We sell jig and fixture parts from a catalogue to small welding and assembly shops, and they keep asking for a motor-driven slide table, so that one jig can take several product variants. I want a covered linear slide with 300 mm of stroke, 300 a year. It moves 50 kg at 200 mm/s, stands 1,500 N pressing down on the parked table, and comes back to within 0.1 mm. Normal work is a 250 N push, but list it at 1,350 N rated so that it can seat a part firmly. It has to hold against that push with the power cut. It lives among spatter, grinding dust and splashes, so IP54. Greasing mustn't mean opening it.

Keep it under 700 mm long with its sockets, 300 wide and 140 high, and under 50 kg, since two people fit it. It bolts to a jig plate without being opened, and a second one should bolt crosswise on top. Our tool brackets use M10 screws 71 and 107 mm along and 84 and 116 mm across from the table's centre, with 8 mm dowels 85 mm either side. Our cabinet has a 230 V three-phase servo drive, reads a resolver and uses M23 plugs. Tools need two air lines and a four-wire signal at the table.

Making cost should stay near 2,400 euros. We have CNC mills and lathes, a saw, a grinder and printers in house, and the usual suppliers around us: sheet metal, foundries, moulders, extruders, forges, heat treatment, coating, and the bearing and drive catalogues.

**Design reasoning**

Three load cases set the sizes. Parked, the table takes 1,500 N, and a tool bracket can put that at a dowel 85 mm from the centre. Moving, it pushes 250 N in normal work and 1,350 N at its rating. The third is mine: a control fault runs the carriage into its stop at full speed with the motor still pushing.

**Keeping dirt out without losing length**

The cover decides the layout. A cover that rides with the carriage must still reach over a 574 mm base at both ends of travel, so it needs 574 + 300 = 874 mm. Bellows burn under spatter, and folded to about 50 mm at each end they would take the length past 700 mm. So the cover stands still and runs through the carriage. The table plate passes 3 mm above it, two cheeks come down outside its skirts, and a lower carriage reaches in underneath to the guides.

That leaves an open slot along each side. Behind it I stand a sheet-metal shield whose upper edge is at 84 mm, while the skirt ends at 81 mm. No straight line leads in to the rails or the drive. Felt behind a stainless strip wipes the cover at both ends of the plate.

**The drive**

A belt pulling the carriage directly over a 24-tooth, 5 mm pitch pulley needs 1,350 N x 19.1 mm = 26 Nm, which means a reducer of about 20:1. A 20 x 5 ball screw needs none. The motor gives 1.27 Nm x 2 pi x 0.97 x 0.9 / 5 mm = 1,390 N, with 97% for the belt and 90% for the screw. 200 mm/s is 2,400 rpm, and the motor is rated for 3,000.

In line with the screw, the motor's 140 mm body and 30 mm shaft replace 45 mm of belt space, and the length grows from 631 to about 756 mm. So the motor lies beside the screw with a 1:1 toothed belt at 55 mm centres. It clears the nut bracket by 3 mm and the risers on the guide blocks by 4 mm, less up to 1.5 mm when the belt is adjusted. The belt costs little accuracy: 0.2 mm of tooth play on a 120 mm pitch circle is 5 x 0.2 / 120 = 0.008 mm at the table.

The motor's 1.3 Nm brake holds 1.3 x 2 pi / 5 mm = 1,630 N. It acts through the belt, so a broken belt loses the hold. Nothing drops on a horizontal axis, but the push could then move the table. This stays open: the buyer must say whether it will do, or a brake has to go on the screw itself.

For the runaway I put a polyurethane ring on each bearing housing, to meet the ball nut. I estimate 6 J in the moving parts, and the motor adds up to 4,100 N. At 2,400 N/mm the ring gives about 4.5 mm and ends near 11 kN; metal meets only after 6 mm. Two 60-degree thrust bearings hold the screw at the motor end, each good for 15 kN at rest. The other end floats, so the screw can grow.

That 11 kN pushes 34 mm above the bed and tries to tip the floating housing. On its 22 mm body alone, each of two M6 screws would see 11 x 34 / (2 x 11) = 17 kN. A 24 mm toe with two more screws brings the main ones down to about 5 kN.

**From the table to the base**

Two size 20 rails stand 194 mm apart, with blocks 156 mm apart along them. With 1,500 N at 85 mm, the loaded pair takes 1,500 x (0.5 + 85/156) = 1,570 N, or about 780 N a block. Over the outermost corner thread, the worst block takes 1,500 x (0.5 + 107/156) x (0.5 + 116/194) = 1,950 N. Catalogue blocks of this size carry over 10 kN. The blocks stay wholly on the 550 mm rails even at the buffers.

The plate is 12 mm C45, ground and blackened. Over 223 mm between the cheeks, counting only the 174 mm left beside its 80 mm bore, it sags about 0.07 mm under 1,500 N. Aluminium would sag three times that and wear faster at threads that are used for every tool change.

The lower carriage's 8 mm legs hang between shield and skirt. All of the load on one side, 10.5 mm off the leg's middle, gives about 8 MPa, even where the hose notch shortens one leg to 205 mm. Over a corner thread, the 87 mm stretch beside the notch may take it all, at about 19 MPa. 6061-T6 yields at about 240 MPa, so aluminium is enough here, and the mass limit asks for it. End walls, cheeks and lower carriage weigh about 5 kg in aluminium; in steel they would add nearly 10 kg to a 44 kg module.

**How it is made at 300 a year**

Cost decides the base. Milled from solid it would start as 574 x 260 x 52 mm of steel, 61 kg, for a piece of about 15 kg. I sand-cast it in grey iron, with draft and 3 mm radii in the gutters, and mill only where something bolts on.

Cover, shields and belt guard are 2 mm sheet, laser-cut and bent. Both shields are the same piece, and both end walls share one outline. The other structural pieces are milled from bar or plate, since these numbers don't pay for moulds. The spacer under the shaft seal is turned, hardened and ground.

Two reamed holes never match another pair exactly, so in most dowel pairs one hole is a short slot along the line between them. The floating housing has one slot for both its dowels, which lets it find the screw's line sideways.

Guides, screw, motor, bearings, belt and chain are catalogue parts.

**Lines and grease**

The motor stands on the base, so its power and resolver cables never flex. They run along the floor from M23 sockets in the left end. Only one 4 mm signal cable and two 4 mm air hoses move, in a drag chain of 28 mm radius. They come out at the far cheek, facing sideways, where a tool on the plate can't cover them. The chain has no room for the motor cables of a stacked slide; those need a chain outside.

One grease nipple sits in an arch of the far cheek. A drilled way and a manifold feed the four blocks and the nut through metered fittings.

**Assembly and service**

Rails, blocks, risers and the left wall go on the base first. Screw, housings, motor and belt are built up on the bench and lowered in as one unit. After the shields come the lower carriage and its screws, all driven from above. With the carriage run up to the floating housing, that housing is tightened through four holes in the deck, and the nut last. The plate and cheeks follow as a bridge, then the cover slides through. Six screws free it again for work on the belt.

**Check against the brief**

- Stroke 300 mm: met, with 3 mm more before each buffer.
- 50 kg at 200 mm/s: met. By the 6 J, all that moves or turns counts as 2 x 6 / 0.2² = 300 kg, so 1 m/s2 takes about 300 N.
- 250 N working push: met, since the motor gives 1,390 N.
- 1,350 N rated push: to be tested. The calculated 1,390 N leaves only 40 N for friction in guides, wipers and seals. That friction has to be added up before release; if it is more, a 20-tooth motor pulley with a shorter belt gives 1,670 N at 2,880 rpm.
- 1,500 N on the parked table: met, 1,950 N on the worst block with the load over a corner thread.
- Holding with the power cut: met, 1,630 N, as long as the belt is whole; open for a broken one.
- Return within 0.1 mm: to be tested. The nut and guides are preloaded.
- IP54: to be tested. The slots are a labyrinth, not a seal.
- Greasing closed: met in layout; how evenly the five outlets share is to be tested.
- Size: met, 631 x 270 x 125 mm with sockets, within 700 x 300 x 140 mm.
- Mass: met, 44 kg of the 50 kg allowed.
- Jig plate: met, eight M8 threads underneath.
- Crosswise stacking: met, since the holes match, but the upper slide's 44 kg leaves only 6 kg of the 50 kg moving load, and its bolts are reached with its cover off. What the pair must carry is still to be asked; more than 6 kg needs new sums for drive and guides.
- Tool brackets, air and signal: met, but the inner M10 threads go right through, and a screw that stands more than 3 mm out below the plate scrapes the cover. I still need the brackets' screw lengths; any that reach in over 15 mm must be swapped for shorter ones, since a stop in the thread would keep them from clamping.
- Cabinet: met, with a 230 V motor, a resolver and M23 sockets.
- 2,400 euros: not costed; made and bought parts have to be priced before release. The cast base, the shared pieces and the catalogue drive serve it.

design.py (build123d, millimetres) builds the pieces and their assembly, and ends with product, the parts list, where each made piece names the folder of its shop programs. Its other words: bodies: what moves as one, the first standing still; joins: how the copies of a body hold; joints: a tree, each at 0 in the pose drawn; flexible: thin and springy; stops: copies that meet at the end of a range; couples: gears, screws, belts and cables; cables: drawn only; order: each copy with the way it comes from, and how far; show: about six seconds of the product at work; slings: cloth or cord fast to two bodies; in_place: wound, tied or threaded where it sits; carries: the load of its use; yearly: how many are made in a year; spec: the ratings, loads, sizes and flows of such a product; drives: what moves each axis; tools: tool points with their payload; unit: two parts of one bought reducer or screw. Part 1 of 3:

FILE: design.py
"""Covered linear positioner: 300 mm stroke, ball screw and side motor under a cover that runs through the carriage."""

from math import asin, atan2, cos, hypot, pi, radians, sin, tan
from typing import NamedTuple

from build123d import *


# ---------------------------------------------------------------- axis
STROKE = 300
OVERTRAVEL = 3  # from each end of the stroke to its buffer
TRAVEL = STROKE / 2 + OVERTRAVEL
CARRIAGE_X = -88
LEAD = 5

# ---------------------------------------------------------------- base
LENGTH, WIDTH = 604, 264
WALL_T = 15
BASE_L = LENGTH - 2 * WALL_T
SIDE_H, SIDE_Y = 52, 122.5  # top and inner face of the side walls, behind the shields
DRAFT, INNER_DRAFT, CAST_R = 1, 1.5, 3
FLOOR_Z, GUTTER_Z, BED_Z = 6, 11, 14  # cast floors, and the milled bed between the rail ribs
RIB_Y = (83, 109)
SEAT_Z, SHOULDER_Z = 15, 18.5  # rail seat and its datum shoulder
POCKETS = [(-192, -157, -70, 70), (-135, -97, -70, 70), (-71, -10, -70, 70),
           (10, 71, -70, 38), (97, 178, -70, 38), (188, 263, -70, -14)]  # x0, x1, y0, y1 between the cross ribs
POCKET_R = 8
JIG_X = (90, 210)  # blind threads under the rail ribs, by which the closed module is bolted to a jig plate

# ---------------------------------------------------------------- slot shields
# Each is the module's side, turns in over the rail as the slot's ledge, and rises behind the cover's skirt past its edge: no straight line leads from a slot to guides or drive.
SHIELD_T, SHIELD_BEND_R, SHIELD_FOOT_Z, SHELF_Z = 2, 3, 0.5, 58
SHIELD_Y, SHIELD_TOP = 97, 84  # outer face and edge of the upstand, set in to leave room for the carriage's legs
SHIELD_L = BASE_L - 0.6
LAP_Z, RELIEF_W, RELIEF_Z = 56, 2, 51.5  # the side runs on over the edges of the end walls
SHIELD_SCREW_X, SHIELD_SCREW_Z, LAP_SCREW_Z = range(-250, 251, 100), 6, 46  # countersunk and painted over
BASE_Y = WIDTH / 2 - SHIELD_T

# ---------------------------------------------------------------- cover and end walls
COVER_Z, COVER_W, COVER_T, COVER_BEND_R = 110, 220, 2, 2
SKIRT_ANGLE, SKIRT_L = 15, 30
WALL_H = COVER_Z - COVER_T
WALL_GAP = 0.6  # between a skirt and the end wall's flank
WALL_SHOULDER_Z, WALL_R = 61, 3
WALL_CHAMFER = 4  # lifts the cover's end onto the wall as it is slid home
SPARE_AT, SPARE_PITCH, LONE_SPARE_AT = (45, 34.5), 31, (107, 43)  # accessory threads in the right wall
ZERO_MARK_D = 3  # notch in the far skirt, in line with the carriage's right end at mid-stroke
GAUGE_AT, GAUGE_D = (108, 66.5), 8  # H7 seat in the left wall for the calibration gauge, which meets the lower carriage's end
COVER_SCREW_Y = (-85, 0, 85)
WALL_SCREW_Y, WALL_DOWEL_Y, WALL_SCREW_Z = (-99, -33, 33, 99), (-62, 62), 8
RATING_W, RATING_H, RATING_T, RATING_Z, RATING_SCREW_Y = 80, 40, 1, 79, 35

# ---------------------------------------------------------------- sockets
# The panel lies over a window in the left end wall; plugs and hoses leave level, clear of the mounting face.
PANEL_Z, PANEL_W, PANEL_H, PANEL_T, PANEL_R = 37, 180, 40, 5, 4
WINDOW_W, WINDOW_H, WINDOW_R = 150, 28, 8.5
PANEL_SCREWS = [(sy * 83, sz * 13) for sy in (-1, 1) for sz in (-1, 1)]
POWER_Y, RESOLVER_Y, AIR_Y, SIGNAL_Y = -60, -18, (16, 36), 62
M23_L, M12_L = 22, 16
SOCKET_TAIL, UNION_TAIL = 4, 8

# ---------------------------------------------------------------- guides: size 20 rails and blocks to ISO 12090
RAIL_Y, RAIL_L, RAIL_W, RAIL_H, RAIL_PITCH, RAIL_SCREWS = 97, 550, 20, 17.5, 60, 9
RAIL_GRIP = 9
BLOCK_X, BLOCK_L, BLOCK_STEEL_L, BLOCK_W, BLOCK_H, BLOCK_GAP = 78, 77.5, 50.5, 44, 30, 4.6
BLOCK_HOLES = [(sx * 18, sy * 16) for sx in (-1, 1) for sy in (-1, 1)]
BLOCK_PORT_Z, BLOCK_PORT_L = 24, 5  # M5 grease port in the end cap that faces the carriage's middle
RAIL_STRIP_W, RAIL_STRIP_T = 14, 0.3  # cover strip over the rail screws
RAIL_X = [(k - RAIL_SCREWS // 2) * RAIL_PITCH for k in range(RAIL_SCREWS)]
BLOCKS = [(sx * BLOCK_X, sy * RAIL_Y) for sy in (-1, 1) for sx in (-1, 1)]

# ---------------------------------------------------------------- carriage
CARRIAGE_L, CARRIAGE_W, HEIGHT = 254, 270, 125
PLATE_T, PLATE_BORE = 12, 80
PLATE_Z = HEIGHT - PLATE_T
LIP_T, SEAT_L, SEAT_W, SEAT_R, SEAT_PLAY = 2, 246, 264, 6, 0.3  # the plate is let into the cheeks
TOOL_X, TOOL_Y = (71, 107), (84, 116)
EYE_ROOM_W, EYE_ROOM_D = 12, 6  # in the cheeks under the outer threads, for the 17 mm shank of a DIN 580 M10 lifting eye
TOOL_DOWEL_DEPTH = 8.5  # blind, so that no dowel drops onto the cover
DOWEL_X, DIAGONAL_Y, CHEEK_DOWEL_Y = 85, 99, 123
NOTCH_X, NOTCH_W, NOTCH_D, NOTCH_R = -10, 56, 8, 3
CHEEK_Y, CHEEK_Z = CARRIAGE_W / 2, 60.5
CHEEK_GAP = 2  # round the skirt
GROOVE_Y, GROOVE_Z, GROOVE_R = 119, 80.5, 3  # clears the skirt's edge
TONGUE_Y, LEDGE_Z = 108, 72  # the cheek's tongue rests on the lower carriage
ARCH_Z, ARCH_W, ARCH_D = 65.5, 14, 7.5
CHEEK_SCREW_Z = 67
ARCH_X = [s * x for s in (-1, 1) for x in TOOL_X]
BRIDGE_SCREW_X, BRIDGE_SCREW_Y, BRIDGE_SCREW_Z = (-93, -48, 48, 93), 127, 69.5  # up through the cheeks
TONGUE_DOWEL, CHEEK_LEAD = (89, 113.5), 1
STRIP_W, STRIP_H, STRIP_T, STRIP_Z, STRIP_SCREW_Y = 236, 9, 2, 118, (-88, 0, 88)
WIPER_T, WIPER_W, WIPER_PRESS = 2, 210, 0.6
# A riser on each block reaches up inside the shield; the lower carriage's deck spans the risers, and its legs hang down between upstand and skirt.
BLOCK_Z = SEAT_Z + BLOCK_H
RISER_L, RISER_FOOT, RISER_Y, RISER_DOWEL_Y = 50, 9.5, 93, 83
DATUM_W, DATUM_H = 2, 4  # the riser's shoulder for its block
SLIDER_Z, SLIDER_Y = CHEEK_Z, 119
LEG_Y, DECK_Y, ROOF_Z, DECK_Z = 99, 107, 86, 96
DECK_WINDOW, DECK_WINDOW_AT, DECK_WINDOW_R = (52, 50), (87, -45), 10
KEY_HOLE_D = 12  # over the floating housing's screws, with the carriage run up to it
BLOCK_SCREW_GRIP = (4.5, 44.5)  # outer and inner row
WAY_W, WAY_Z = 38, 76  # way for hoses and cable through the far cheek
DECK_WAY_X, DECK_WAY_Y, DECK_WAY_R = (-40, 9), 56, 8.5  # and their notch in the deck, where they arch over the shield
INSERT_W, INSERT_TOP, INSERT_CHAMFER = NOTCH_W - 0.4, 124, 2
INSERT_SCREW_X, INSERT_SCREW_Z = 23, 102
PORT_X, PORT_Z = (-12, 0, 12), 68  # the tool's air ports and socket look out sideways, under whatever the plate carries
GREASE_X, GREASE_Z, GUN_ROOM, GUN_DEPTH = 30, 67, 18, 17  # the nipple stands in an arch of the far cheek that takes a DIN 71412 coupler of 15 mm
MANIFOLD_L, MANIFOLD_W, MANIFOLD_H, MANIFOLD_Y, MANIFOLD_SCREW = 92, 22, 10, -40, (22, -5.5)
GALLERY_Y, INLET_X = 3, 22
NUT_LINE_Y, NUT_LINE_HOLE = -2.5, 16  # where the nut's grease line comes up through the deck
BLOCK_LINE_Y, BLOCK_LINE_HOLE = 83, 12  # and the blocks' lines
ELBOW_H, ELBOW_TILT = 5, 45  # from an elbow's seat to its tube, which on the blocks points inward and up
BLOCK_PORT_X = BLOCK_X - BLOCK_L / 2
OUTLET_X = BLOCK_PORT_X - ELBOW_H

# ---------------------------------------------------------------- drive
SCREW_Y, SCREW_Z, SCREW_D, JOURNAL_D, PULLEY_SEAT_D = 16, 48, 20, 15, 12
NUT_D, NUT_L, NUT_FLANGE_D, NUT_FLANGE_T, NUT_FLATS, NUT_PCD = 36, 51, 58, 10, 44, 47  # DIN 69051-5, 20 x 5
NUT_HOLES = [(NUT_PCD / 2 * sin(radians(a)), NUT_PCD / 2 * cos(radians(a))) for a in (-45, 0, 45, 135, 180, 225)]
NUT_PORT_ANGLE, NUT_PORT_R, NUT_PORT_L = 22.5, 28.5, 7  # M6 grease port in the flange
NUT_PLAY = 0.4  # in its bracket: the nut finds the screw's line, and its screws are tightened last
BRACKET_L, BRACKET_DROP = 40, 30
BRACKET_SCREWS = [(sx * 12, sy * 14) for sx in (-1, 1) for sy in (-1, 1)]
BRACKET_DOWEL_Y = 15
NUT_FACE_X = -BRACKET_L / 2 - NUT_FLANGE_T
BUFFER_D, BUFFER_BORE, BUFFER_L, BUFFER_SEAT = 34, 22, 16, 4
BUFFER_LIP, BUFFER_GROOVE_D, BUFFER_GROOVE_W = 0.4, 34.4, 2  # the seat's lip bites into the ring, which swells into a groove behind it
BEARING_D, BEARING_W, BEARING_INNER_D = 32, 9, 20.4  # 6002
THRUST_D, THRUST_W, THRUST_INNER_D = 35, 11, 22  # 7602015, 60 degrees; each bears 15 kN along the axis at rest
SHAFT_WAY_D = 23
SHIM_BORE, SHIM_T = 25, 0.3  # DIN 988, chosen from 0.1 to 0.5 so that the cap nips the outer rings by 0.03
JOURNAL_PRESS = 0.01  # k5 under the floating bearing
FIXED_X, FIXED_W, FIXED_TOP, FIXED_HEAD_L = 236, 46, 34, 25
FIXED_L = FIXED_X - (TRAVEL + NUT_FACE_X + NUT_L + BUFFER_L - BUFFER_SEAT)
FOOT_DROP, HOUSING_SEAT = SCREW_Z - BED_Z, 20  # from the screw's axis down to the bed, and up to the screw heads
FIXED_SCREWS = [(x, s * 17) for x in (-42, -31) for s in (-1, 1)]
FIXED_DOWELS = [(-42, 0), (-9, 0)]
CAP_T, CAP_H, CAP_SPIGOT, CAP_PLAY = 6, 66, 3, 0.05
CAP_SCREWS = [(sy * 17, sz * 17) for sy in (-1, 1) for sz in (-1, 1)]
LUG_Y, LUG_T, LUG_H, LUG_W = 26, 7, 10, 16
SEAL_D, SEAL_W, SEAL_PRESS = 26, 4, 0.2
SPACER_L, LOCK_NUT_D, LOCK_NUT_L = 10, 24, 8.4
PAIR_X = FIXED_X - CAP_SPIGOT - 2 * THRUST_W
LOCK_NUT_X = FIXED_X - CAP_SPIGOT + SPACER_L
FLOAT_L, FLOAT_W, FLOAT_TOP, FLOAT_BORE_L, FLOAT_SCREW_Y, FLOAT_DOWEL_Y = 22, 66, 27, 14, 24, 10
TOE_L, TOE_H, TOE_SCREW_X = 24, 14, -24  # the floating housing's toe keeps its heel down under the buffer's 11 kN
FLOAT_X = -TRAVEL + NUT_FACE_X - BUFFER_L + BUFFER_SEAT - FLOAT_L / 2
FLOAT_BEARING_X = FLOAT_X - FLOAT_L / 2 + 3
CLIP_T, CLIP_GROOVE_D = 1, 14.3  # DIN 471, 15
TEETH, BELT_PITCH, BELT_TEETH, BELT_W, BELT_T = 24, 5, 46, 15, 1.7  # HTD 5M
CENTRES = (BELT_TEETH - TEETH) * BELT_PITCH / 2
PULLEY_D, PULLEY_W, PULLEY_FLANGE_D, HUB_D, HUB_L = 37, 20, 42, 28, 8
PULLEY_X = 254
KEY_L = 22
MOTOR_Y, MOTOR_X = SCREW_Y - CENTRES, FIXED_X + CAP_T
MOTOR_W, MOTOR_PILOT, MOTOR_PCD, MOTOR_SHAFT_D, MOTOR_SHAFT_L, MOTOR_FLANGE_T = 60, 50, 70, 14, 30, 8  # the usual face of a 60 mm servo motor
STATOR_L, BRAKE_L, RESOLVER_L = 85, 30, 25
MOTOR_L = STATOR_L + BRAKE_L + RESOLVER_L
MOTOR_HOLES = [(MOTOR_PCD / 2 * cos(radians(a)), MOTOR_PCD / 2 * sin(radians(a))) for a in (45, 135, 225, 315)]
SOCKET_Y, SOCKET_L, PLUG_L = 14, 10, 36
MOTOR_PLATE_T, ADJUST, PLATE_EYE_D = 8, 1.5, 28
PLATE_SCREWS = [(sy * 13, sz * 27) for sy in (-1, 1) for sz in (-1, 1)]
GUARD_AT, GUARD_W, GUARD_H, GUARD_SPAN, GUARD_T = (269, 42), 34, 69, 111, 2  # keeps a finger in the slot off the belt
GUARD_FOOT, GUARD_HOLES = 17, [(-9, 11), (9, 11)]

# ---------------------------------------------------------------- wiring
CHAIN_Y, CHAIN_X, CHAIN_R, CHAIN_PITCH, CHAIN_LINKS = 55, 35, 28, 20, 13
CHAIN_W, CHAIN_H, CHAIN_INNER_W, CHAIN_END_L = 27, 15, 20, 24
CHAIN_Z = BED_Z + CHAIN_H / 2
CHAIN_SCREWS = [(-17, -5), (-17, 5)]
LOOP_X = CHAIN_X + (CARRIAGE_X + CHAIN_LINKS * CHAIN_PITCH - pi * CHAIN_R) / 2
POWER_D, RESOLVER_D, LINE_D, LINE_PITCH = 9, 7, 4, 6
SADDLES = [(-5, MOTOR_Y), (-146, MOTOR_Y)]
HOSE_CLIP_AT = (-150, CHAIN_Y)
SADDLE_SCREW_Y, SADDLE_T = 16, 2
EARTH_AT, LUG_SHEET, EARTH_WASHER_T = (-235, -66), 0.8, 0.5

# ---------------------------------------------------------------- standard screws and holes
PITCH = {2.5: 0.45, 3: 0.5, 4: 0.7, 5: 0.8, 6: 1, 8: 1.25, 10: 1.5}
CLEARANCE = {2.5: 2.9, 3: 3.4, 4: 4.5, 5: 5.5, 6: 6.6, 10: 11}
COUNTERBORE = {5: 10, 6: 11, 10: 18}
CAP_HEAD = {4: (7, 3), 5: (8.5, 4), 6: (10, 5)}  # ISO 4762: head, key
BUTTON_HEAD = {2.5: (4.7, 1.5, 1.5), 3: (5.7, 1.65, 2), 4: (7.6, 2.2, 2.5)}  # ISO 7380: head, height, key
SUNK_KEY = {3: 2, 4: 2.5, 6: 4}  # ISO 10642
SUNK_HEAD = 2.24
DRILL_POINT = 140
EDGE_BREAK = 0.3  # on edges that a hand meets
X, Y, Z = Vector(1, 0, 0), Vector(0, 1, 0), Vector(0, 0, 1)


class Drilling(NamedTuple):
    """One kind of hole. Depths count from the face; core is the drill ahead of a tap or reamer, and mouth the diameter of the lead-in or countersink."""
    kind: str
    d: float
    depth: float
    core: float
    core_depth: float
    mouth: float
    through: bool
    head: float = 0
    head_depth: float = 0
    pitch: float = 0


class Pattern(NamedTuple):
    """Holes of one kind at points on a face that looks along way."""
    hole: Drilling
    way: Vector
    points: list


class DowelSlot(NamedTuple):
    """The second hole of a dowel pair, drawn out along the line between the two, on a face that looks along way."""
    at: Vector
    way: Vector
    along: Vector
    width: float
    depth: float


def tapped(m, depth, through=False, pitch=0):
    pitch = pitch or PITCH[m]
    return Drilling("tap", m, depth, round((m - pitch) * 20) / 20, depth + (0 if through else 2 * pitch), m + 0.6, through, pitch=pitch)


def reamed(d, depth, through=False):
    return Drilling("ream", d, depth, round(d - 0.2, 1), depth + (0 if through else 0.6), round(d + 0.8, 1), through)


def drilled(d, depth, through=True):
    return Drilling("drill", d, depth, d, depth, d + 0.6, through)


def counterbored(m, depth, head_depth):
    return Drilling("drill", CLEARANCE[m], depth, CLEARANCE[m], depth, COUNTERBORE[m] + 0.6, True, COUNTERBORE[m], head_depth)


def countersunk(m, depth, d=0):
    return Drilling("drill", d or CLEARANCE[m], depth, d or CLEARANCE[m], depth, SUNK_HEAD * m, True)


class Turned(BasePartObject):
    """A body of revolution about z through (diameter, z) corners."""
    _applies_to = [BuildPart._tag]

    def __init__(self, *corners, mode=Mode.ADD):
        outline = Wire.make_polygon([(d / 2, 0, z) for d, z in dict.fromkeys(corners)])
        super().__init__(Solid.revolve(Face(outline), 360, Axis.Z), mode=mode)


def facing(way, points):
    return Locations(*[Plane(origin=p, z_dir=way) for p in points])


def drill(*patterns):
    """Cuts hole patterns in the piece that is being built."""
    for h, way, points in patterns:
        top = h.head or h.d
        corners = [(0, 0), (h.mouth, 0), (top, (top - h.mouth) / 2)]
        if h.head:
            corners += [(h.head, -h.head_depth), (h.d, -h.head_depth)]
        corners += [(h.d, -h.depth)]
        if h.through:
            corners += [(0, -h.depth)]
        else:
            corners += [(h.core, -h.depth), (h.core, -h.core_depth), (0, -h.core_depth - h.core / 2 / tan(radians(DRILL_POINT / 2)))]
        with facing(way, points):
            Turned(*corners, mode=Mode.SUBTRACT)


def dowel_slot(slot):
    """Cuts it, with its lead-in, in the piece that is being built."""
    face = Plane(origin=slot.at, x_dir=slot.along, z_dir=slot.way)
    with BuildSketch(face, mode=Mode.PRIVATE) as flanks:
        SlotCenterToCenter(2 * DOWEL_FLOAT, slot.width)
    extrude(flanks.sketch, amount=-slot.depth, mode=Mode.SUBTRACT)
    with BuildSketch(face, mode=Mode.PRIVATE) as mouth:
        SlotCenterToCenter(2 * DOWEL_FLOAT, slot.width + 2 * DOWEL_LEAD)
    extrude(mouth.sketch, amount=-2 * DOWEL_LEAD, taper=45, mode=Mode.SUBTRACT)


def outline(corners):
    """A face through (u, v) or (u, v, radius) corners."""
    with BuildSketch(mode=Mode.PRIVATE) as sketch:
        area = sum(a[0] * b[1] - a[1] * b[0] for a, b in zip(corners, corners[1:] + corners[:1]))
        Polygon(*[c[:2] for c in corners][::1 if area > 0 else -1], align=None)
        for u, v, *radius in corners:
            if radius and radius[0]:
                fillet(sketch.vertices().sort_by_distance((u, v, 0))[0], radius[0])
    return sketch.sketch


def both_sides(half):
    return half + [(-u, *rest) for u, *rest in half[::-1]]


def rectangle(u0, u1, v0, v1, r=0):
    return [(u0, v0, r), (u1, v0, r), (u1, v1, r), (u0, v1, r)]


def skirt_y(z, gap=0):
    """The cover's flank at height z, moved outward by gap."""
    return COVER_W / 2 + (COVER_Z - z) * tan(radians(SKIRT_ANGLE)) + gap / cos(radians(SKIRT_ANGLE))


LOW = (Align.CENTER, Align.CENTER, Align.MIN)
HIGH = (Align.CENTER, Align.CENTER, Align.MAX)

# ================================================================ made pieces

WALL_SCREWS = [(y, WALL_SCREW_Z) for y in WALL_SCREW_Y]
WALL_DOWELS = [(y, WALL_SCREW_Z) for y in WALL_DOWEL_Y]
FLOAT_SCREWS, TOE_SCREWS = ([(FLOAT_X + x, SCREW_Y + s * FLOAT_SCREW_Y) for s in (-1, 1)] for x in (0, TOE_SCREW_X))
BED_SCREWS = [(FIXED_X + x, SCREW_Y + y) for x, y in FIXED_SCREWS] + FLOAT_SCREWS
BED_DOWELS = [(FIXED_X + x, SCREW_Y + y) for x, y in FIXED_DOWELS] + [(FLOAT_X, SCREW_Y + s * FLOAT_DOWEL_Y) for s in (-1, 1)]
SADDLE_SCREWS = [(x, y + s * SADDLE_SCREW_Y) for x, y in SADDLES for s in (-1, 1)]
GUARD_SCREWS = [(GUARD_AT[0] + x, GUARD_AT[1] + y) for x, y in GUARD_HOLES]
FIXED_CHAIN_SCREWS = [(CHAIN_X + x, CHAIN_Y + y) for x, y in CHAIN_SCREWS]
DOWEL_D, DOWEL_L, DOWEL_PRESS = 6, 12, 0.015  # ISO 2338; each is pressed into one piece and slides into the other
DOWEL_HOLE, DOWEL_ROOM = reamed(DOWEL_D - DOWEL_PRESS, DOWEL_L / 2), reamed(DOWEL_D, DOWEL_L / 2 + 1)
DOWEL_PLAY, DOWEL_FLOAT, DOWEL_LEAD = 0.04, 0.5, 0.4  # across a slot, each way along it, and its lead-in
DOWEL_SLOT = DOWEL_D + DOWEL_PLAY  # locates one way and lets the piece be set the other way

BASE_HOLES = {
    "rail screws": Pattern(tapped(5, 10.5), Z, [(x, s * RAIL_Y, SEAT_Z) for s in (-1, 1) for x in RAIL_X]),
    "housing screws": Pattern(tapped(6, BED_Z, True), Z, [(*p, BED_Z) for p in BED_SCREWS + TOE_SCREWS]),
    "housing dowels": Pattern(DOWEL_HOLE, Z, [(*p, BED_Z) for p in BED_DOWELS]),
    "guard and wiring screws": Pattern(tapped(4, 9.5), Z, [(*p, BED_Z) for p in GUARD_SCREWS + SADDLE_SCREWS + FIXED_CHAIN_SCREWS + [HOSE_CLIP_AT, EARTH_AT]]),
    # M10 low-head screws to DIN 7984 and dowels match the top plate turned by 90 degrees, so that the module stands crosswise on a longer one
    "stacking bolts": Pattern(counterbored(10, BED_Z, 6.5), Z, [(sx * TOOL_Y[0], sy * TOOL_X[0], BED_Z) for sx in (-1, 1) for sy in (-1, 1)]),
    "stacking dowels": Pattern(reamed(8, 8), -Z, [(0, s * DOWEL_X, 0) for s in (-1, 1)]),
    "jig threads": Pattern(tapped(8, 10), -Z, [(sx * x, sy * RAIL_Y, 0) for sy in (-1, 1) for sx in (-1, 1) for x in JIG_X]),
    "right wall screws": Pattern(tapped(6, 12), X, [(BASE_L / 2, *p) for p in WALL_SCREWS]),
    "right wall dowels": Pattern(DOWEL_HOLE, X, [(BASE_L / 2, *p) for p in WALL_DOWELS]),
    "left wall screws": Pattern(tapped(6, 12), -X, [(-BASE_L / 2, *p) for p in WALL_SCREWS]),
    "left wall dowels": Pattern(DOWEL_HOLE, -X, [(-BASE_L / 2, *p) for p in WALL_DOWELS]),
    "near shield screws": Pattern(tapped(3, 9), -Y, [(x, -BASE_Y, SHIELD_SCREW_Z) for x in SHIELD_SCREW_X]),
    "far shield screws": Pattern(tapped(3, 9), Y, [(x, BASE_Y, SHIELD_SCREW_Z) for x in SHIELD_SCREW_X]),
}


def trough(stock=0.0):
    """The base without its holes; with stock, as it is cast."""
    lean = tan(radians(INNER_DRAFT))
    rib_y = lambda z: RIB_Y[1] + (SEAT_Z - z) * lean
    gutter = [(SIDE_Y, SIDE_H, CAST_R / 2), (SIDE_Y - (SIDE_H - GUTTER_Z) * lean, GUTTER_Z, CAST_R), (rib_y(GUTTER_Z), GUTTER_Z, CAST_R)]
    if stock:
        top = SHOULDER_Z + stock
        half = [(BASE_Y + stock + SIDE_H * tan(radians(DRAFT)), -stock), (BASE_Y + stock, SIDE_H, CAST_R / 2), *gutter,
                (rib_y(top), top, CAST_R / 2), (RIB_Y[0] - stock, top, CAST_R / 2), (RIB_Y[0] - stock - (SHOULDER_Z - BED_Z) * lean, BED_Z + stock, CAST_R)]
    else:
        datum = RAIL_Y - RAIL_W / 2
        half = [(BASE_Y, 0), (BASE_Y, SIDE_H), *gutter, (RIB_Y[1], SEAT_Z), (datum, SEAT_Z), (datum, SHOULDER_Z), (RIB_Y[0], SHOULDER_Z), (RIB_Y[0], BED_Z)]
    with BuildPart() as part:
        with BuildSketch(Plane.YZ):
            add(outline(both_sides(half)))
        extrude(amount=BASE_L / 2 + 2 * stock, both=True)
        for x0, x1, y0, y1 in POCKETS:
            with BuildPart(mode=Mode.SUBTRACT) as pocket:
                with BuildSketch(Plane.XY.offset(FLOOR_Z)):
                    add(outline(rectangle(x0, x1, y0, y1, POCKET_R)))
                extrude(amount=BED_Z - FLOOR_Z + stock + 1, taper=-2 * DRAFT)
                fillet(pocket.edges().group_by(Axis.Z)[0], CAST_R)
    return part.part


def make_base():
    with BuildPart() as base:
        add(trough())
        drill(*BASE_HOLES.values())
    return base.part


def flank_y(z):
    return skirt_y(z, -COVER_T - WALL_GAP)


WALL_OUTLINE = both_sides([(BASE_Y, 0), (BASE_Y, WALL_SHOULDER_Z, 2), (flank_y(WALL_SHOULDER_Z), WALL_SHOULDER_Z, WALL_R), (flank_y(WALL_H), WALL_H, WALL_R)])


def wall_holes(out):
    """out: 1 for the right wall, -1 for the left. The inner face lies at x = 0."""
    return {
        "wall screws": Pattern(countersunk(6, WALL_T), X * out, [(out * WALL_T, *p) for p in WALL_SCREWS]),
        "dowels": Pattern(DOWEL_ROOM, X * -out, [(0, *p) for p in WALL_DOWELS]),
        "cover screws": Pattern(tapped(3, 9), Z, [(out * WALL_T / 2, y, WALL_H) for y in COVER_SCREW_Y]),
        "near shield screw": Pattern(tapped(3, 9), -Y, [(out * WALL_T / 2, -BASE_Y, LAP_SCREW_Z)]),
        "far shield screw": Pattern(tapped(3, 9), Y, [(out * WALL_T / 2, BASE_Y, LAP_SCREW_Z)]),
    }


def wall_slot(out):  # the near dowel locates the wall, and the far one only keeps it level
    return DowelSlot(Vector(0, *WALL_DOWELS[1]), X * -out, Y, DOWEL_SLOT, DOWEL_ROOM.depth)


def wall_blank(out):
    with BuildPart() as wall:
        with BuildSketch(Plane.YZ):
            add(outline(WALL_OUTLINE))
        extrude(amount=out * WALL_T)
        with BuildSketch(Plane.XZ):  # lead-in for the cover
            with Locations((0, WALL_H)):
                RegularPolygon(WALL_CHAMFER, 4)
        extrude(amount=BASE_Y, both=True, mode=Mode.SUBTRACT)
    return wall.part


SPARE_THREADS = [(SPARE_AT[0] + sy * SPARE_PITCH / 2, SPARE_AT[1] + sz * SPARE_PITCH / 2) for sy in (-1, 1) for sz in (-1, 1)] + [LONE_SPARE_AT]
RIGHT_WALL_HOLES = {**wall_holes(1), "accessory threads": Pattern(tapped(4, 8), X, [(WALL_T, *p) for p in SPARE_THREADS])}


def make_right_end_wall():
    with BuildPart() as wall:
        add(wall_blank(1))
        drill(*RIGHT_WALL_HOLES.values())
        dowel_slot(wall_slot(1))
    return wall.part


WINDOW_OUTLINE = rectangle(-WINDOW_W / 2, WINDOW_W / 2, PANEL_Z - WINDOW_H / 2, PANEL_Z + WINDOW_H / 2, WINDOW_R)
LEFT_WALL_HOLES = {
    **wall_holes(-1),
    "rating plate screws": Pattern(tapped(2.5, 6), -X, [(-WALL_T, s * RATING_SCREW_Y, RATING_Z) for s in (-1, 1)]),
    "panel screws": Pattern(tapped(4, 9), -X, [(-WALL_T, y, PANEL_Z + z) for y, z in PANEL_SCREWS]),
    "calibration gauge": Pattern(reamed(GAUGE_D, WALL_T, True), -X, [(-WALL_T, *GAUGE_AT)]),
}


def make_left_end_wall():
    with BuildPart() as wall:
        add(wall_blank(-1))
        with BuildSketch(Plane.YZ):
            add(outline(WINDOW_OUTLINE))
        extrude(amount=-WALL_T, mode=Mode.SUBTRACT)
        drill(*LEFT_WALL_HOLES.values())
        dowel_slot(wall_slot(-1))
    return wall.part


COVER_HOLES = Pattern(countersunk(3, COVER_T, 4), Z, [(s * (LENGTH - WALL_T) / 2, y, COVER_T) for s in (-1, 1) for y in COVER_SCREW_Y])


def make_cover():
    a = radians(SKIRT_ANGLE)
    edge = (COVER_W / 2 + SKIRT_L * sin(a), COVER_T - SKIRT_L * cos(a))
    inside = [(skirt_y(WALL_H, -COVER_T), 0, COVER_BEND_R), (edge[0] - COVER_T * cos(a), edge[1] - COVER_T * sin(a))]
    with BuildPart() as cover:
        with BuildSketch(Plane.YZ):
            add(outline(both_sides([*inside, edge, (COVER_W / 2, COVER_T, COVER_BEND_R + COVER_T)])))
        extrude(amount=LENGTH / 2, both=True)
        with BuildSketch(Plane(origin=(CARRIAGE_L / 2, *edge), x_dir=X, z_dir=(0, cos(a), sin(a)))):  # zero mark
            RegularPolygon(ZERO_MARK_D, 4)
        extrude(amount=2 * COVER_T, both=True, mode=Mode.SUBTRACT)
        drill(COVER_HOLES)
    return cover.part


SHELF_W = WIDTH / 2 - SHIELD_Y
LAP_OUTLINE = [(LENGTH / 2, SHIELD_FOOT_Z, 1), (LENGTH / 2, LAP_Z, 1), (SHIELD_L / 2 + RELIEF_W, LAP_Z), (SHIELD_L / 2 + RELIEF_W, RELIEF_Z, 0.8), (SHIELD_L / 2, RELIEF_Z, 0.8)]
SHIELD_HOLES = Pattern(countersunk(3, SHIELD_T, 4), Y, [(x, 0, SHIELD_SCREW_Z) for x in SHIELD_SCREW_X] + [(s * (LENGTH - WALL_T) / 2, 0, LAP_SCREW_Z) for s in (-1, 1)])


def make_slot_shield():
    """Its outer face lies at y = 0 and looks along +y."""
    t, r = SHIELD_T, SHIELD_BEND_R
    bend_z = SHELF_Z - t - r
    with BuildPart() as shield:
        with BuildSketch(Plane.XZ):  # side and laps
            add(outline(both_sides([*LAP_OUTLINE, (SHIELD_L / 2, bend_z)])))
        extrude(amount=t)
        with BuildSketch(Plane.YZ):  # ledge and upstand
            add(outline([(0, bend_z - 0.5), (0, SHELF_Z, r + t), (-SHELF_W, SHELF_Z, r), (-SHELF_W, SHIELD_TOP),
                         (-SHELF_W - t, SHIELD_TOP), (-SHELF_W - t, SHELF_Z - t, r + t), (-t, SHELF_Z - t, r), (-t, bend_z - 0.5)]))
        extrude(amount=SHIELD_L / 2, both=True)
        drill(SHIELD_HOLES)
    return shield.part


def make_belt_guard():
    """An arch that stands on z = 0, with a foot along +y."""
    t = GUARD_T
    with BuildPart() as guard:
        with BuildSketch(Plane.YZ):
            add(outline([(GUARD_FOOT, 0), (GUARD_FOOT, t), (t, t, t), (t, GUARD_H, 2 * t), (-GUARD_SPAN, GUARD_H, 2 * t), (-GUARD_SPAN, 0),
                         (t - GUARD_SPAN, 0), (t - GUARD_SPAN, GUARD_H - t, t), (0, GUARD_H - t, t), (0, 0, 2 * t)]))
        extrude(amount=GUARD_W / 2, both=True)
        with Locations(*GUARD_HOLES):
            Hole(CLEARANCE[4] / 2)
    return guard.part


NOTCH_Y = CHEEK_Y - NOTCH_D
CHEEK_DOWELS = [(s * DOWEL_X, -CHEEK_DOWEL_Y) for s in (-1, 1)]  # the far cheek has none, so that it can be set to the lower carriage's width
CHEEK_DOWEL_D, CHEEK_DOWEL_L, CHEEK_DOWEL_SEAT = 8, 16, 9
PLATE_HOLES = {
    "tooling threads": Pattern(tapped(10, PLATE_T, True)._replace(mouth=11), Z,
                               [(sx * x, sy * y, PLATE_T) for sy in (-1, 1) for sx in (-1, 1) for x in TOOL_X for y in TOOL_Y]),
    "tooling dowels": Pattern(reamed(8, TOOL_DOWEL_DEPTH), Z, [(s * DOWEL_X, s * y, PLATE_T) for s in (-1, 1) for y in (0, DIAGONAL_Y)]),
    "cheek dowels": Pattern(reamed(8, PLATE_T, True), Z, [(x, s * y, PLATE_T) for x, y in CHEEK_DOWELS for s in (-1, 1)]),
    "cheek screws": Pattern(tapped(6, 8), -Z, [(x, s * BRIDGE_SCREW_Y, 0) for s in (-1, 1) for x in BRIDGE_SCREW_X]),
    "right scraper screws": Pattern(tapped(3, 6), X, [(SEAT_L / 2, y, STRIP_Z - PLATE_Z) for y in STRIP_SCREW_Y]),
    "left scraper screws": Pattern(tapped(3, 6), -X, [(-SEAT_L / 2, y, STRIP_Z - PLATE_Z) for y in STRIP_SCREW_Y]),
}
# The left dowel locates the plate, and the right one only squares it; the slot is cut from below, and the hole stays round on top
PLATE_SLOT = DowelSlot(Vector(*CHEEK_DOWELS[1]), -Z, X, CHEEK_DOWEL_D + DOWEL_PLAY, CHEEK_DOWEL_L - CHEEK_DOWEL_SEAT + 1)
BORE_LEAD = 0.5


def make_top_plate():
    with BuildPart() as plate:
        with Locations((0, 0, PLATE_T)):
            Box(CARRIAGE_L, CARRIAGE_W, LIP_T, align=HIGH)
        chamfer(plate.edges().group_by(Axis.Z)[0], EDGE_BREAK)
        with BuildSketch():
            RectangleRounded(SEAT_L, SEAT_W, SEAT_R)
        extrude(amount=PLATE_T - LIP_T)
        with BuildSketch():
            with Locations((NOTCH_X, CHEEK_Y)):
                RectangleRounded(NOTCH_W, 2 * NOTCH_D, NOTCH_R)
            Circle(PLATE_BORE / 2)
        extrude(amount=PLATE_T, mode=Mode.SUBTRACT)
        chamfer(plate.faces().sort_by(Axis.Z)[-1].outer_wire().edges(), EDGE_BREAK)
        chamfer(plate.edges().filter_by(GeomType.CIRCLE).filter_by(lambda e: abs(e.radius - PLATE_BORE / 2) < 0.01), BORE_LEAD)
        drill(*PLATE_HOLES.values())
        dowel_slot(PLATE_SLOT)
    return plate.part


def in_cheek(y, z):
    """A point of the carriage's section, from the cheek's lower outer edge."""
    return y - CHEEK_Y, z - CHEEK_Z


CHEEK_TOP = HEIGHT - LIP_T - SEAT_PLAY
RIM_Y = STRIP_W / 2 + 0.5
TONGUE_TOP = GROOVE_Z - GROOVE_R
CHEEK_OUTLINE = [in_cheek(*p) for p in [
    (CHEEK_Y, CHEEK_Z), (CHEEK_Y, CHEEK_TOP), (RIM_Y, CHEEK_TOP), (RIM_Y, PLATE_Z), (skirt_y(PLATE_Z, CHEEK_GAP), PLATE_Z),
    (skirt_y(GROOVE_Z + GROOVE_R, CHEEK_GAP), GROOVE_Z + GROOVE_R), (skirt_y(GROOVE_Z + GROOVE_R, CHEEK_GAP), TONGUE_TOP),
    (TONGUE_Y, TONGUE_TOP), (TONGUE_Y, LEDGE_Z), (SLIDER_Y, LEDGE_Z), (SLIDER_Y, CHEEK_Z + CHEEK_LEAD), (SLIDER_Y + CHEEK_LEAD, CHEEK_Z)]]
CHEEK_HOLES = {
    "side screws": Pattern(drilled(CLEARANCE[5], CHEEK_Y - ARCH_D - SLIDER_Y), Y, [(x, *in_cheek(CHEEK_Y - ARCH_D, CHEEK_SCREW_Z)) for x in ARCH_X]),
    "plate screws": Pattern(counterbored(6, PLATE_Z - CHEEK_Z, BRIDGE_SCREW_Z - CHEEK_Z), -Z, [(x, *in_cheek(BRIDGE_SCREW_Y, CHEEK_Z)) for x in BRIDGE_SCREW_X]),
}
FORK_Y = TONGUE_DOWEL[1] + DOWEL_D / 2 + 0.5
PLATE_DOWEL_HOLES = Pattern(reamed(CHEEK_DOWEL_D - DOWEL_PRESS, CHEEK_DOWEL_SEAT), Z, [(x, *in_cheek(-y, PLATE_Z)) for x, y in CHEEK_DOWELS])
INSERT_THREADS = Pattern(tapped(3, 7.5), Y, [(NOTCH_X + s * INSERT_SCREW_X, *in_cheek(NOTCH_Y, INSERT_SCREW_Z)) for s in (-1, 1)])


def cheek_blank():
    """Its outer face looks along +y."""
    with BuildPart() as cheek:
        with BuildSketch(Plane.YZ):
            add(outline(CHEEK_OUTLINE))
            with Locations(in_cheek(GROOVE_Y, GROOVE_Z)):
                Circle(GROOVE_R, mode=Mode.SUBTRACT)
        extrude(amount=CARRIAGE_L / 2, both=True)
        with BuildSketch(Plane.XY.offset(PLATE_Z - CHEEK_Z)):  # seat of the top plate
            with Locations((0, -CHEEK_Y)):
                RectangleRounded(SEAT_L + 2 * SEAT_PLAY, SEAT_W + 2 * SEAT_PLAY, SEAT_R - 0.5)
        extrude(amount=PLATE_T, mode=Mode.SUBTRACT)
        with BuildSketch(Plane.XY.offset(PLATE_Z - CHEEK_Z)):  # room under the outer tooling threads
            with Locations(*[(x, TOOL_Y[1] - CHEEK_Y - EYE_ROOM_W / 2) for x in ARCH_X]):
                SlotCenterToCenter(EYE_ROOM_W, EYE_ROOM_W, rotation=90)
        extrude(amount=-EYE_ROOM_D, mode=Mode.SUBTRACT)
        with BuildSketch(Plane.XZ):  # arches for the side screws
            with Locations(*[(x, 0) for x in ARCH_X]):
                SlotCenterToCenter(2 * (ARCH_Z - CHEEK_Z), ARCH_W, rotation=90)
        extrude(amount=ARCH_D, mode=Mode.SUBTRACT)
        with Locations((TONGUE_DOWEL[0], *in_cheek(FORK_Y, LEDGE_Z))):  # fork over the lower carriage's dowel
            Box(DOWEL_SLOT, FORK_Y - TONGUE_Y, TONGUE_TOP - LEDGE_Z, align=(Align.CENTER, Align.MAX, Align.MIN), mode=Mode.SUBTRACT)
        drill(*CHEEK_HOLES.values())
    return cheek.part


def make_near_cheek():
    with BuildPart() as cheek:
        add(cheek_blank())
        drill(PLATE_DOWEL_HOLES)
    return cheek.part


WAY_R = 6


def make_far_cheek():
    with BuildPart() as cheek:
        add(cheek_blank())
        with Locations((NOTCH_X, 0, 0)):  # channel for the edge insert
            Box(NOTCH_W, 2 * NOTCH_D, HEIGHT - CHEEK_Z, align=LOW, mode=Mode.SUBTRACT)
        with BuildSketch(Plane.XZ):  # way for hoses and cable
            with Locations((NOTCH_X, 0)):
                RectangleRounded(WAY_W, 2 * (WAY_Z - CHEEK_Z), WAY_R)
        extrude(amount=CHEEK_Y - TONGUE_Y, mode=Mode.SUBTRACT)
        with BuildSketch(Plane.XZ):  # arch for the grease gun
            with Locations((GREASE_X, 0)):
                SlotCenterToCenter(2 * (GREASE_Z - CHEEK_Z), GUN_ROOM, rotation=90)
        extrude(amount=GUN_DEPTH, mode=Mode.SUBTRACT)
        drill(INSERT_THREADS)
    return cheek.part


INSERT_H = INSERT_TOP - CHEEK_Z
INSERT_HOLES = {
    "screws": Pattern(countersunk(3, NOTCH_D), Y, [(s * INSERT_SCREW_X, 0, INSERT_SCREW_Z - INSERT_TOP) for s in (-1, 1)]),
    "air ports": Pattern(tapped(5, NOTCH_D, True), Y, [(x, 0, PORT_Z - INSERT_TOP) for x in PORT_X[:2]]),  # M5 to ISO 16030
    "socket": Pattern(tapped(10, NOTCH_D, True, 0.75), Y, [(PORT_X[2], 0, PORT_Z - INSERT_TOP)]),  # for an M8 socket to IEC 61076-2-104
}


def make_edge_insert():
    with BuildPart() as insert:
        Box(INSERT_W, NOTCH_D, INSERT_H, align=(Align.CENTER, Align.MAX, Align.MAX))
        chamfer(insert.edges().filter_by(Axis.Z).group_by(Axis.Y)[0], INSERT_CHAMFER)
        drill(*INSERT_HOLES.values())
    return insert.part


STRIP_OUTLINE = rectangle(-STRIP_W / 2, STRIP_W / 2, -STRIP_H / 2, STRIP_H / 2, 1)
WIPER_OUTLINE = both_sides([(WIPER_W / 2, COVER_Z - WIPER_PRESS - STRIP_Z), (WIPER_W / 2, -STRIP_H / 2), (STRIP_W / 2, -STRIP_H / 2), (STRIP_W / 2, STRIP_H / 2)])
STRIP_HOLES = [(y, 0) for y in STRIP_SCREW_Y]
RATING_OUTLINE = rectangle(-RATING_W / 2, RATING_W / 2, -RATING_H / 2, RATING_H / 2, 1.5)
RATING_HOLES = [(s * RATING_SCREW_Y, 0) for s in (-1, 1)]


def flat_piece(corners, thickness, holes, hole_d):
    with BuildPart() as piece:
        with BuildSketch():
            add(outline(corners))
            with Locations(*holes):
                Circle(hole_d / 2, mode=Mode.SUBTRACT)
        extrude(amount=thickness)
    return piece.part


def make_scraper_strip():
    return flat_piece(STRIP_OUTLINE, STRIP_T, STRIP_HOLES, CLEARANCE[3])


def make_wiper():
    return flat_piece(WIPER_OUTLINE, WIPER_T, STRIP_HOLES, CLEARANCE[3])


def make_rating_plate():
    return flat_piece(RATING_OUTLINE, RATING_T, RATING_HOLES, CLEARANCE[2.5])


# The connector panel's x is the base's y; its back lies at z = 0.
PANEL_OUTLINE = rectangle(-PANEL_W / 2, PANEL_W / 2, -PANEL_H / 2, PANEL_H / 2, PANEL_R)
PANEL_HOLES = {
    "screws": Pattern(drilled(CLEARANCE[4], PANEL_T), Z, [(*p, PANEL_T) for p in PANEL_SCREWS]),
    "M23 sockets": Pattern(tapped(20, PANEL_T, True, 1.5), Z, [(y, 0, PANEL_T) for y in (POWER_Y, RESOLVER_Y)]),  # M20 x 1.5 to EN 60423
    "M12 socket": Pattern(tapped(16, PANEL_T, True, 1.5), Z, [(SIGNAL_Y, 0, PANEL_T)]),  # M16 x 1.5 to EN 60423
    "air unions": Pattern(tapped(12, PANEL_T, True, 1), Z, [(y, 0, PANEL_T) for y in AIR_Y]),
}


def make_connector_panel():
    with BuildPart() as panel:
        with BuildSketch():
            add(outline(PANEL_OUTLINE))
        extrude(amount=PANEL_T)
        drill(*PANEL_HOLES.values())
    return panel.part


# A riser stands on the middle of its block at z = 0, and its foot points outward along +y.
RISER_H, RISER_BACK, RISER_FACE = ROOF_Z - BLOCK_Z, -BLOCK_W / 2 - DATUM_W, RISER_Y - RAIL_Y
RISER_OUTLINE = [(RISER_BACK, -DATUM_H), (-BLOCK_W / 2, -DATUM_H), (-BLOCK_W / 2, 0), (BLOCK_W / 2, 0), (BLOCK_W / 2, RISER_FOOT),
                 (RISER_FACE, RISER_FOOT), (RISER_FACE, RISER_H), (RISER_BACK, RISER_H)]
RISER_HOLES = {
    "outer block screws": Pattern(counterbored(5, RISER_FOOT, RISER_FOOT - BLOCK_SCREW_GRIP[0]), Z, [(x, y, RISER_FOOT) for x, y in BLOCK_HOLES if y > 0]),
    "inner block screws": Pattern(drilled(CLEARANCE[5], RISER_H), Z, [(x, y, RISER_H) for x, y in BLOCK_HOLES if y < 0]),
    "dowel": Pattern(DOWEL_HOLE, Z, [(0, RISER_DOWEL_Y - RAIL_Y, RISER_H)]),
}


def make_block_riser():
    with BuildPart() as riser:
        with BuildSketch(Plane.YZ):
            add(outline(RISER_OUTLINE))
        extrude(amount=RISER_L / 2, both=True)
        drill(*RISER_HOLES.values())
    return riser.part


# The lower carriage's legs end at z = 0.
FOOT_H, ROOF_H, DECK_H = LEDGE_Z - SLIDER_Z, ROOF_Z - SLIDER_Z, DECK_Z - SLIDER_Z
SLIDER_OUTLINE = both_sides([(LEG_Y, ROOF_H), (LEG_Y, 0), (SLIDER_Y, 0), (SLIDER_Y, FOOT_H), (DECK_Y, FOOT_H), (DECK_Y, DECK_H)])
BLOCK_SCREWS = [(x + u, y + v) for x, y in BLOCKS for u, v in BLOCK_HOLES]
OUTER_BLOCK_SCREWS = [p for p in BLOCK_SCREWS if abs(p[1]) > RAIL_Y]
INNER_BLOCK_SCREWS = [p for p in BLOCK_SCREWS if abs(p[1]) < RAIL_Y]
RISER_DOWELS = [(s * BLOCK_X, RISER_DOWEL_Y) for s in (-1, 1)]  # the far rail guides; the near risers find their own line
GREASE_Y = (LEG_Y + DECK_Y) / 2  # the far leg is drilled from the nipple up to the deck
NUT_PORT_X = NUT_FACE_X + NUT_FLANGE_T / 2
NUT_BRACKET_SCREWS = [(x, SCREW_Y + y) for x, y in BRACKET_SCREWS]
NUT_BRACKET_DOWELS = [(0, SCREW_Y + s * BRACKET_DOWEL_Y) for s in (-1, 1)]
MANIFOLD_SCREWS = [(s * MANIFOLD_SCREW[0], MANIFOLD_SCREW[1]) for s in (-1, 1)]
TONGUE_DOWELS = [(s * TONGUE_DOWEL[0], s * TONGUE_DOWEL[1]) for s in (-1, 1)]
TONGUE_DOWEL_SEAT = 7
DECK_T = DECK_Z - ROOF_Z
DECK_WINDOWS = [rectangle(s * DECK_WINDOW_AT[0] - DECK_WINDOW[0] / 2, s * DECK_WINDOW_AT[0] + DECK_WINDOW[0] / 2,
                          DECK_WINDOW_AT[1] - DECK_WINDOW[1] / 2, DECK_WINDOW_AT[1] + DECK_WINDOW[1] / 2, DECK_WINDOW_R) for s in (-1, 1)]
DECK_WAY = rectangle(*DECK_WAY_X, DECK_WAY_Y, SLIDER_Y + DECK_WAY_R, DECK_WAY_R)
SLIDER_HOLES = {
    "inner block screws": Pattern(counterbored(5, DECK_T, DECK_Z - BLOCK_Z - BLOCK_SCREW_GRIP[1]), Z, [(*p, DECK_H) for p in INNER_BLOCK_SCREWS]),
    "bracket screws": Pattern(drilled(CLEARANCE[6], DECK_T), Z, [(*p, DECK_H) for p in NUT_BRACKET_SCREWS]),
    "floating housing's key holes": Pattern(drilled(KEY_HOLE_D, DECK_T), Z, [(x + TRAVEL, y, DECK_H) for x, y in FLOAT_SCREWS + TOE_SCREWS]),
    "grease way": Pattern(tapped(5, 7)._replace(core_depth=DECK_Z - GREASE_Z), Z, [(GREASE_X, GREASE_Y, DECK_H)]),
    "grease nipple": Pattern(tapped(6, 7)._replace(core_depth=SLIDER_Y - GREASE_Y), Y, [(GREASE_X, SLIDER_Y, GREASE_Z - SLIDER_Z)]),
    # The fourth block's line goes down through the hoses' notch.
    "blocks' grease lines": Pattern(drilled(BLOCK_LINE_HOLE, DECK_T), Z, [(sx * OUTLET_X, sy * BLOCK_LINE_Y, DECK_H) for sx, sy in ((-1, -1), (1, -1), (1, 1))]),
    "nut's grease line": Pattern(drilled(NUT_LINE_HOLE, DECK_T), Z, [(NUT_PORT_X, NUT_LINE_Y, DECK_H)]),
    "manifold screws": Pattern(tapped(4, DECK_T, True), Z, [(x, MANIFOLD_Y + y, DECK_H) for x, y in MANIFOLD_SCREWS]),
    "chain screws": Pattern(countersunk(4, DECK_T), Z, [(*p, DECK_H) for p in FIXED_CHAIN_SCREWS]),
    "tongue dowels": Pattern(reamed(DOWEL_D - DOWEL_PRESS, TONGUE_DOWEL_SEAT), Z, [(*p, FOOT_H) for p in TONGUE_DOWELS]),
    "bracket and riser dowels": Pattern(reamed(DOWEL_D, DECK_T, True), -Z, [(*p, ROOF_H) for p in NUT_BRACKET_DOWELS + RISER_DOWELS]),
    "far cheek screws": Pattern(tapped(5, 13), Y, [(x, SLIDER_Y, CHEEK_SCREW_Z - SLIDER_Z) for x in ARCH_X]),
    "near cheek screws": Pattern(tapped(5, 13), -Y, [(x, -SLIDER_Y, CHEEK_SCREW_Z - SLIDER_Z) for x in ARCH_X]),
}
SLIDER_SLOT = DowelSlot(Vector(*NUT_BRACKET_DOWELS[1], DECK_H), Z, Y, DOWEL_SLOT, DECK_T + 0.5)  # through the deck and across the screw, so both dowels bear its thrust

def make_lower_carriage():
    with BuildPart() as slider:
        with BuildSketch(Plane.YZ):
            add(outline(SLIDER_OUTLINE))
        extrude(amount=CARRIAGE_L / 2, both=True)
        with BuildSketch():
            for opening in (*DECK_WINDOWS, DECK_WAY):
                add(outline(opening))
        extrude(amount=DECK_H, mode=Mode.SUBTRACT)
        drill(*SLIDER_HOLES.values())
        dowel_slot(SLIDER_SLOT)
    return slider.part


GALLERY_Z = MANIFOLD_H / 2
MANIFOLD_HOLES = {
    "screws": Pattern(countersunk(4, MANIFOLD_H), Z, [(*p, MANIFOLD_H) for p in MANIFOLD_SCREWS]),
    "left plug": Pattern(tapped(6, 7)._replace(core_depth=MANIFOLD_L / 2 + 1), -X, [(-MANIFOLD_L / 2, GALLERY_Y, GALLERY_Z)]),
    "right plug": Pattern(tapped(6, 7)._replace(core_depth=MANIFOLD_L / 2 + 1), X, [(MANIFOLD_L / 2, GALLERY_Y, GALLERY_Z)]),
    "inlet": Pattern(tapped(6, 5.5)._replace(core_depth=MANIFOLD_W / 2 - GALLERY_Y), Y, [(INLET_X, MANIFOLD_W / 2, GALLERY_Z)]),
    "far ports": Pattern(tapped(5, 5.5)._replace(core_depth=MANIFOLD_W / 2 - GALLERY_Y), Y, [(x, MANIFOLD_W / 2, GALLERY_Z) for x in (-OUTLET_X, OUTLET_X, NUT_PORT_X)]),
    "near ports": Pattern(tapped(5, 5.5)._replace(core_depth=MANIFOLD_W / 2 + GALLERY_Y), -Y, [(x, -MANIFOLD_W / 2, GALLERY_Z) for x in (-OUTLET_X, OUTLET_X)]),
}


def make_grease_manifold():
    with BuildPart() as manifold:
        Box(MANIFOLD_L, MANIFOLD_W, MANIFOLD_H, align=LOW)
        drill(*MANIFOLD_HOLES.values())
    return manifold.part


# Bracket, housings, cap and motor plate lie about the ball screw's axis, which is their x.
def seat(d, depth):
    return Drilling("bore", d, depth, d, depth, d + 2 * BORE_LEAD, True)


def buffer_groove(way, points):
    with facing(way, [Vector(p) - way * BUFFER_SEAT for p in points]):
        Cylinder(BUFFER_GROOVE_D / 2, BUFFER_GROOVE_W, align=LOW, mode=Mode.SUBTRACT)


BRACKET_TOP = ROOF_Z - SCREW_Z
BRACKET_OUTLINE = rectangle(-NUT_FLATS / 2, NUT_FLATS / 2, -BRACKET_DROP, BRACKET_TOP, 1)
BRACKET_HOLES = {
    "nut seat": Pattern(seat(NUT_D + NUT_PLAY, BRACKET_L), -X, [(-BRACKET_L / 2, 0, 0)]),
    "nut screws": Pattern(tapped(6, 12), -X, [(-BRACKET_L / 2, *p) for p in NUT_HOLES]),
    "carriage screws": Pattern(tapped(6, 12), Z, [(*p, BRACKET_TOP) for p in BRACKET_SCREWS]),
    "dowels": Pattern(DOWEL_HOLE, Z, [(0, s * BRACKET_DOWEL_Y, BRACKET_TOP) for s in (-1, 1)]),
}


def make_nut_bracket():
    with BuildPart() as bracket:
        with BuildSketch(Plane.YZ):
            add(outline(BRACKET_OUTLINE))
        extrude(amount=BRACKET_L / 2, both=True)
        drill(*BRACKET_HOLES.values())
    return bracket.part


FIXED_OUTLINE = rectangle(-FIXED_W / 2, FIXED_W / 2, -FOOT_DROP, FIXED_TOP, 1)
FIXED_HOLES = {
    "shaft way": Pattern(drilled(SHAFT_WAY_D, FIXED_L), X, [(0, 0, 0)]),
    "bearing seat": Pattern(seat(THRUST_D, FIXED_X - PAIR_X + SHIM_T), X, [(0, 0, 0)]),
    "cap screws": Pattern(tapped(4, 8), X, [(0, *p) for p in CAP_SCREWS]),
    "motor plate screws": Pattern(tapped(5, 12), X, [(0, *p) for p in PLATE_SCREWS]),
    "buffer seat": Pattern(seat(BUFFER_D - 2 * BUFFER_LIP, BUFFER_SEAT), -X, [(-FIXED_L, 0, 0)]),
    "foot screws": Pattern(drilled(CLEARANCE[6], FOOT_DROP + HOUSING_SEAT), -Z, [(*p, -FOOT_DROP) for p in FIXED_SCREWS]),
    "dowels": Pattern(DOWEL_ROOM, -Z, [(*p, -FOOT_DROP) for p in FIXED_DOWELS]),
}
FIXED_SLOT = DowelSlot(Vector(*FIXED_DOWELS[0], -FOOT_DROP), -Z, X, DOWEL_SLOT, DOWEL_ROOM.depth)  # the dowel under the bearings locates the housing, and this one aims it


def make_fixed_housing():
    with BuildPart() as housing:
        with BuildSketch(Plane.YZ):
            add(outline(FIXED_OUTLINE))
        extrude(amount=-FIXED_L)
        with Locations((-FIXED_HEAD_L, 0, HOUSING_SEAT)):  # step for the screw heads
            Box(FIXED_L, FIXED_W, FIXED_TOP, align=(Align.MAX, Align.CENTER, Align.MIN), mode=Mode.SUBTRACT)
        drill(*FIXED_HOLES.values())
        dowel_slot(FIXED_SLOT)
        buffer_groove(*FIXED_HOLES["buffer seat"][1:])
    return housing.part


FLOAT_OUTLINE = rectangle(-FLOAT_W / 2, FLOAT_W / 2, -FOOT_DROP, FLOAT_TOP, 1)
FLOAT_HOLES = {
    "shaft way": Pattern(drilled(SHAFT_WAY_D, FLOAT_L), -X, [(-FLOAT_L / 2, 0, 0)]),
    "bearing seat": Pattern(seat(BEARING_D, FLOAT_BORE_L), -X, [(-FLOAT_L / 2, 0, 0)]),
    "buffer seat": Pattern(seat(BUFFER_D - 2 * BUFFER_LIP, BUFFER_SEAT), X, [(FLOAT_L / 2, 0, 0)]),
    "foot screws": Pattern(counterbored(6, FOOT_DROP + FLOAT_TOP, FLOAT_TOP - HOUSING_SEAT), Z, [(0, s * FLOAT_SCREW_Y, FLOAT_TOP) for s in (-1, 1)]),
    "toe screws": Pattern(drilled(CLEARANCE[6], TOE_H), -Z, [(TOE_SCREW_X, s * FLOAT_SCREW_Y, -FOOT_DROP) for s in (-1, 1)]),
}
FLOAT_SLOT_Y = FLOAT_DOWEL_Y + 1


def make_floating_housing():
    with BuildPart() as housing:
        with BuildSketch(Plane.YZ):
            add(outline(FLOAT_OUTLINE))
        extrude(amount=FLOAT_L / 2, both=True)
        with BuildSketch(Plane.YZ.offset(-FLOAT_L / 2)):
            add(outline(FLOAT_OUTLINE))
            with Locations((0, TOE_H - FOOT_DROP)):
                Rectangle(FLOAT_W, FOOT_DROP + FLOAT_TOP, align=(Align.CENTER, Align.MIN), mode=Mode.SUBTRACT)
        extrude(amount=-TOE_L)
        with BuildSketch(Plane.XY.offset(-FOOT_DROP)):  # the dowels take the buffer's thrust, and the housing is set sideways to the screw
            SlotCenterToCenter(2 * FLOAT_SLOT_Y, DOWEL_SLOT, rotation=90)
        extrude(amount=DOWEL_ROOM.depth, mode=Mode.SUBTRACT)
        drill(*FLOAT_HOLES.values())
        buffer_groove(*FLOAT_HOLES["buffer seat"][1:])
    return housing.part


CAP_OUTLINE = rectangle(-FIXED_W / 2, LUG_Y + LUG_T, -CAP_H / 2, CAP_H / 2, 2)
SEAL_SEAT = SEAL_W + 1
JACK_X, JACK_L = CAP_T + MOTOR_PLATE_T / 2, 16
CAP_HOLES = {
    "shaft way": Pattern(drilled(SCREW_D + 1, CAP_T + CAP_SPIGOT), -X, [(-CAP_SPIGOT, 0, 0)]),
    "seal seat": Pattern(seat(SEAL_D, SEAL_SEAT), -X, [(-CAP_SPIGOT, 0, 0)]),
    "cap screws": Pattern(countersunk(4, CAP_T), X, [(CAP_T, *p) for p in CAP_SCREWS]),
    "motor plate screws": Pattern(drilled(CLEARANCE[5], CAP_T), X, [(CAP_T, *p) for p in PLATE_SCREWS]),
    "jack screw": Pattern(tapped(5, LUG_T, True), Y, [(JACK_X, LUG_Y + LUG_T, 0)]),
}


def make_bearing_cap():
    spigot = THRUST_D - CAP_PLAY
    with BuildPart() as cap:
        with BuildSketch(Plane.YZ):
            add(outline(CAP_OUTLINE))
        extrude(amount=CAP_T)
        with Locations((CAP_T, LUG_Y, 0)):  # lug of the jack screw that tensions the belt
            Box(LUG_H, LUG_T, LUG_W, align=(Align.MIN, Align.MIN, Align.CENTER))
        with facing(-X, [(0, 0, 0)]):
            Turned((0, 0), (spigot, 0), (spigot, CAP_SPIGOT - BORE_LEAD), (spigot - 2 * BORE_LEAD, CAP_SPIGOT), (0, CAP_SPIGOT))
        drill(*CAP_HOLES.values())
    return cap.part


MOTOR_PLATE_OUTLINE = rectangle(-CENTRES - MOTOR_W / 2, FIXED_W / 2, -CAP_H / 2, CAP_H / 2, 3)
MOTOR_PLATE_HOLES = {
    "pilot": Pattern(seat(MOTOR_PILOT + 0.05, MOTOR_PLATE_T), -X, [(0, -CENTRES, 0)]),
    "motor screws": Pattern(tapped(5, MOTOR_PLATE_T, True), -X, [(0, y - CENTRES, z) for y, z in MOTOR_HOLES]),
}


def make_motor_plate():
    with BuildPart() as plate:
        with BuildSketch(Plane.YZ):
            add(outline(MOTOR_PLATE_OUTLINE))
            SlotCenterToCenter(2 * ADJUST, PLATE_EYE_D, mode=Mode.SUBTRACT)
            with Locations(*PLATE_SCREWS):
                SlotCenterToCenter(2 * ADJUST, CLEARANCE[5], mode=Mode.SUBTRACT)
        extrude(amount=MOTOR_PLATE_T)
        drill(*MOTOR_PLATE_HOLES.values())
    return plate.part


SPACER_BORE, SPACER_CHAMFER = JOURNAL_D + 0.05, 0.3


def make_spacer():  # the lip seal runs on it
    with BuildPart() as spacer:
        Cylinder(SCREW_D / 2, SPACER_L, align=LOW)
        Hole(SPACER_BORE / 2)
        chamfer(spacer.edges().filter_by(GeomType.CIRCLE), SPACER_CHAMFER)
    return spacer.part


# ================================================================ bought pieces

def hex_socket(key, top, depth):
    with BuildSketch(Plane.XY.offset(top), mode=Mode.PRIVATE) as socket:
        RegularPolygon(key / 2, 6, major_radius=False)
    extrude(socket.sketch, amount=-depth, mode=Mode.SUBTRACT)


def hexagon(flats, z0, z1):
    with BuildSketch(Plane.XY.offset(z0), mode=Mode.PRIVATE) as section:
        RegularPolygon(flats / 2, 6, major_radius=False)
    extrude(section.sketch, amount=z1 - z0)
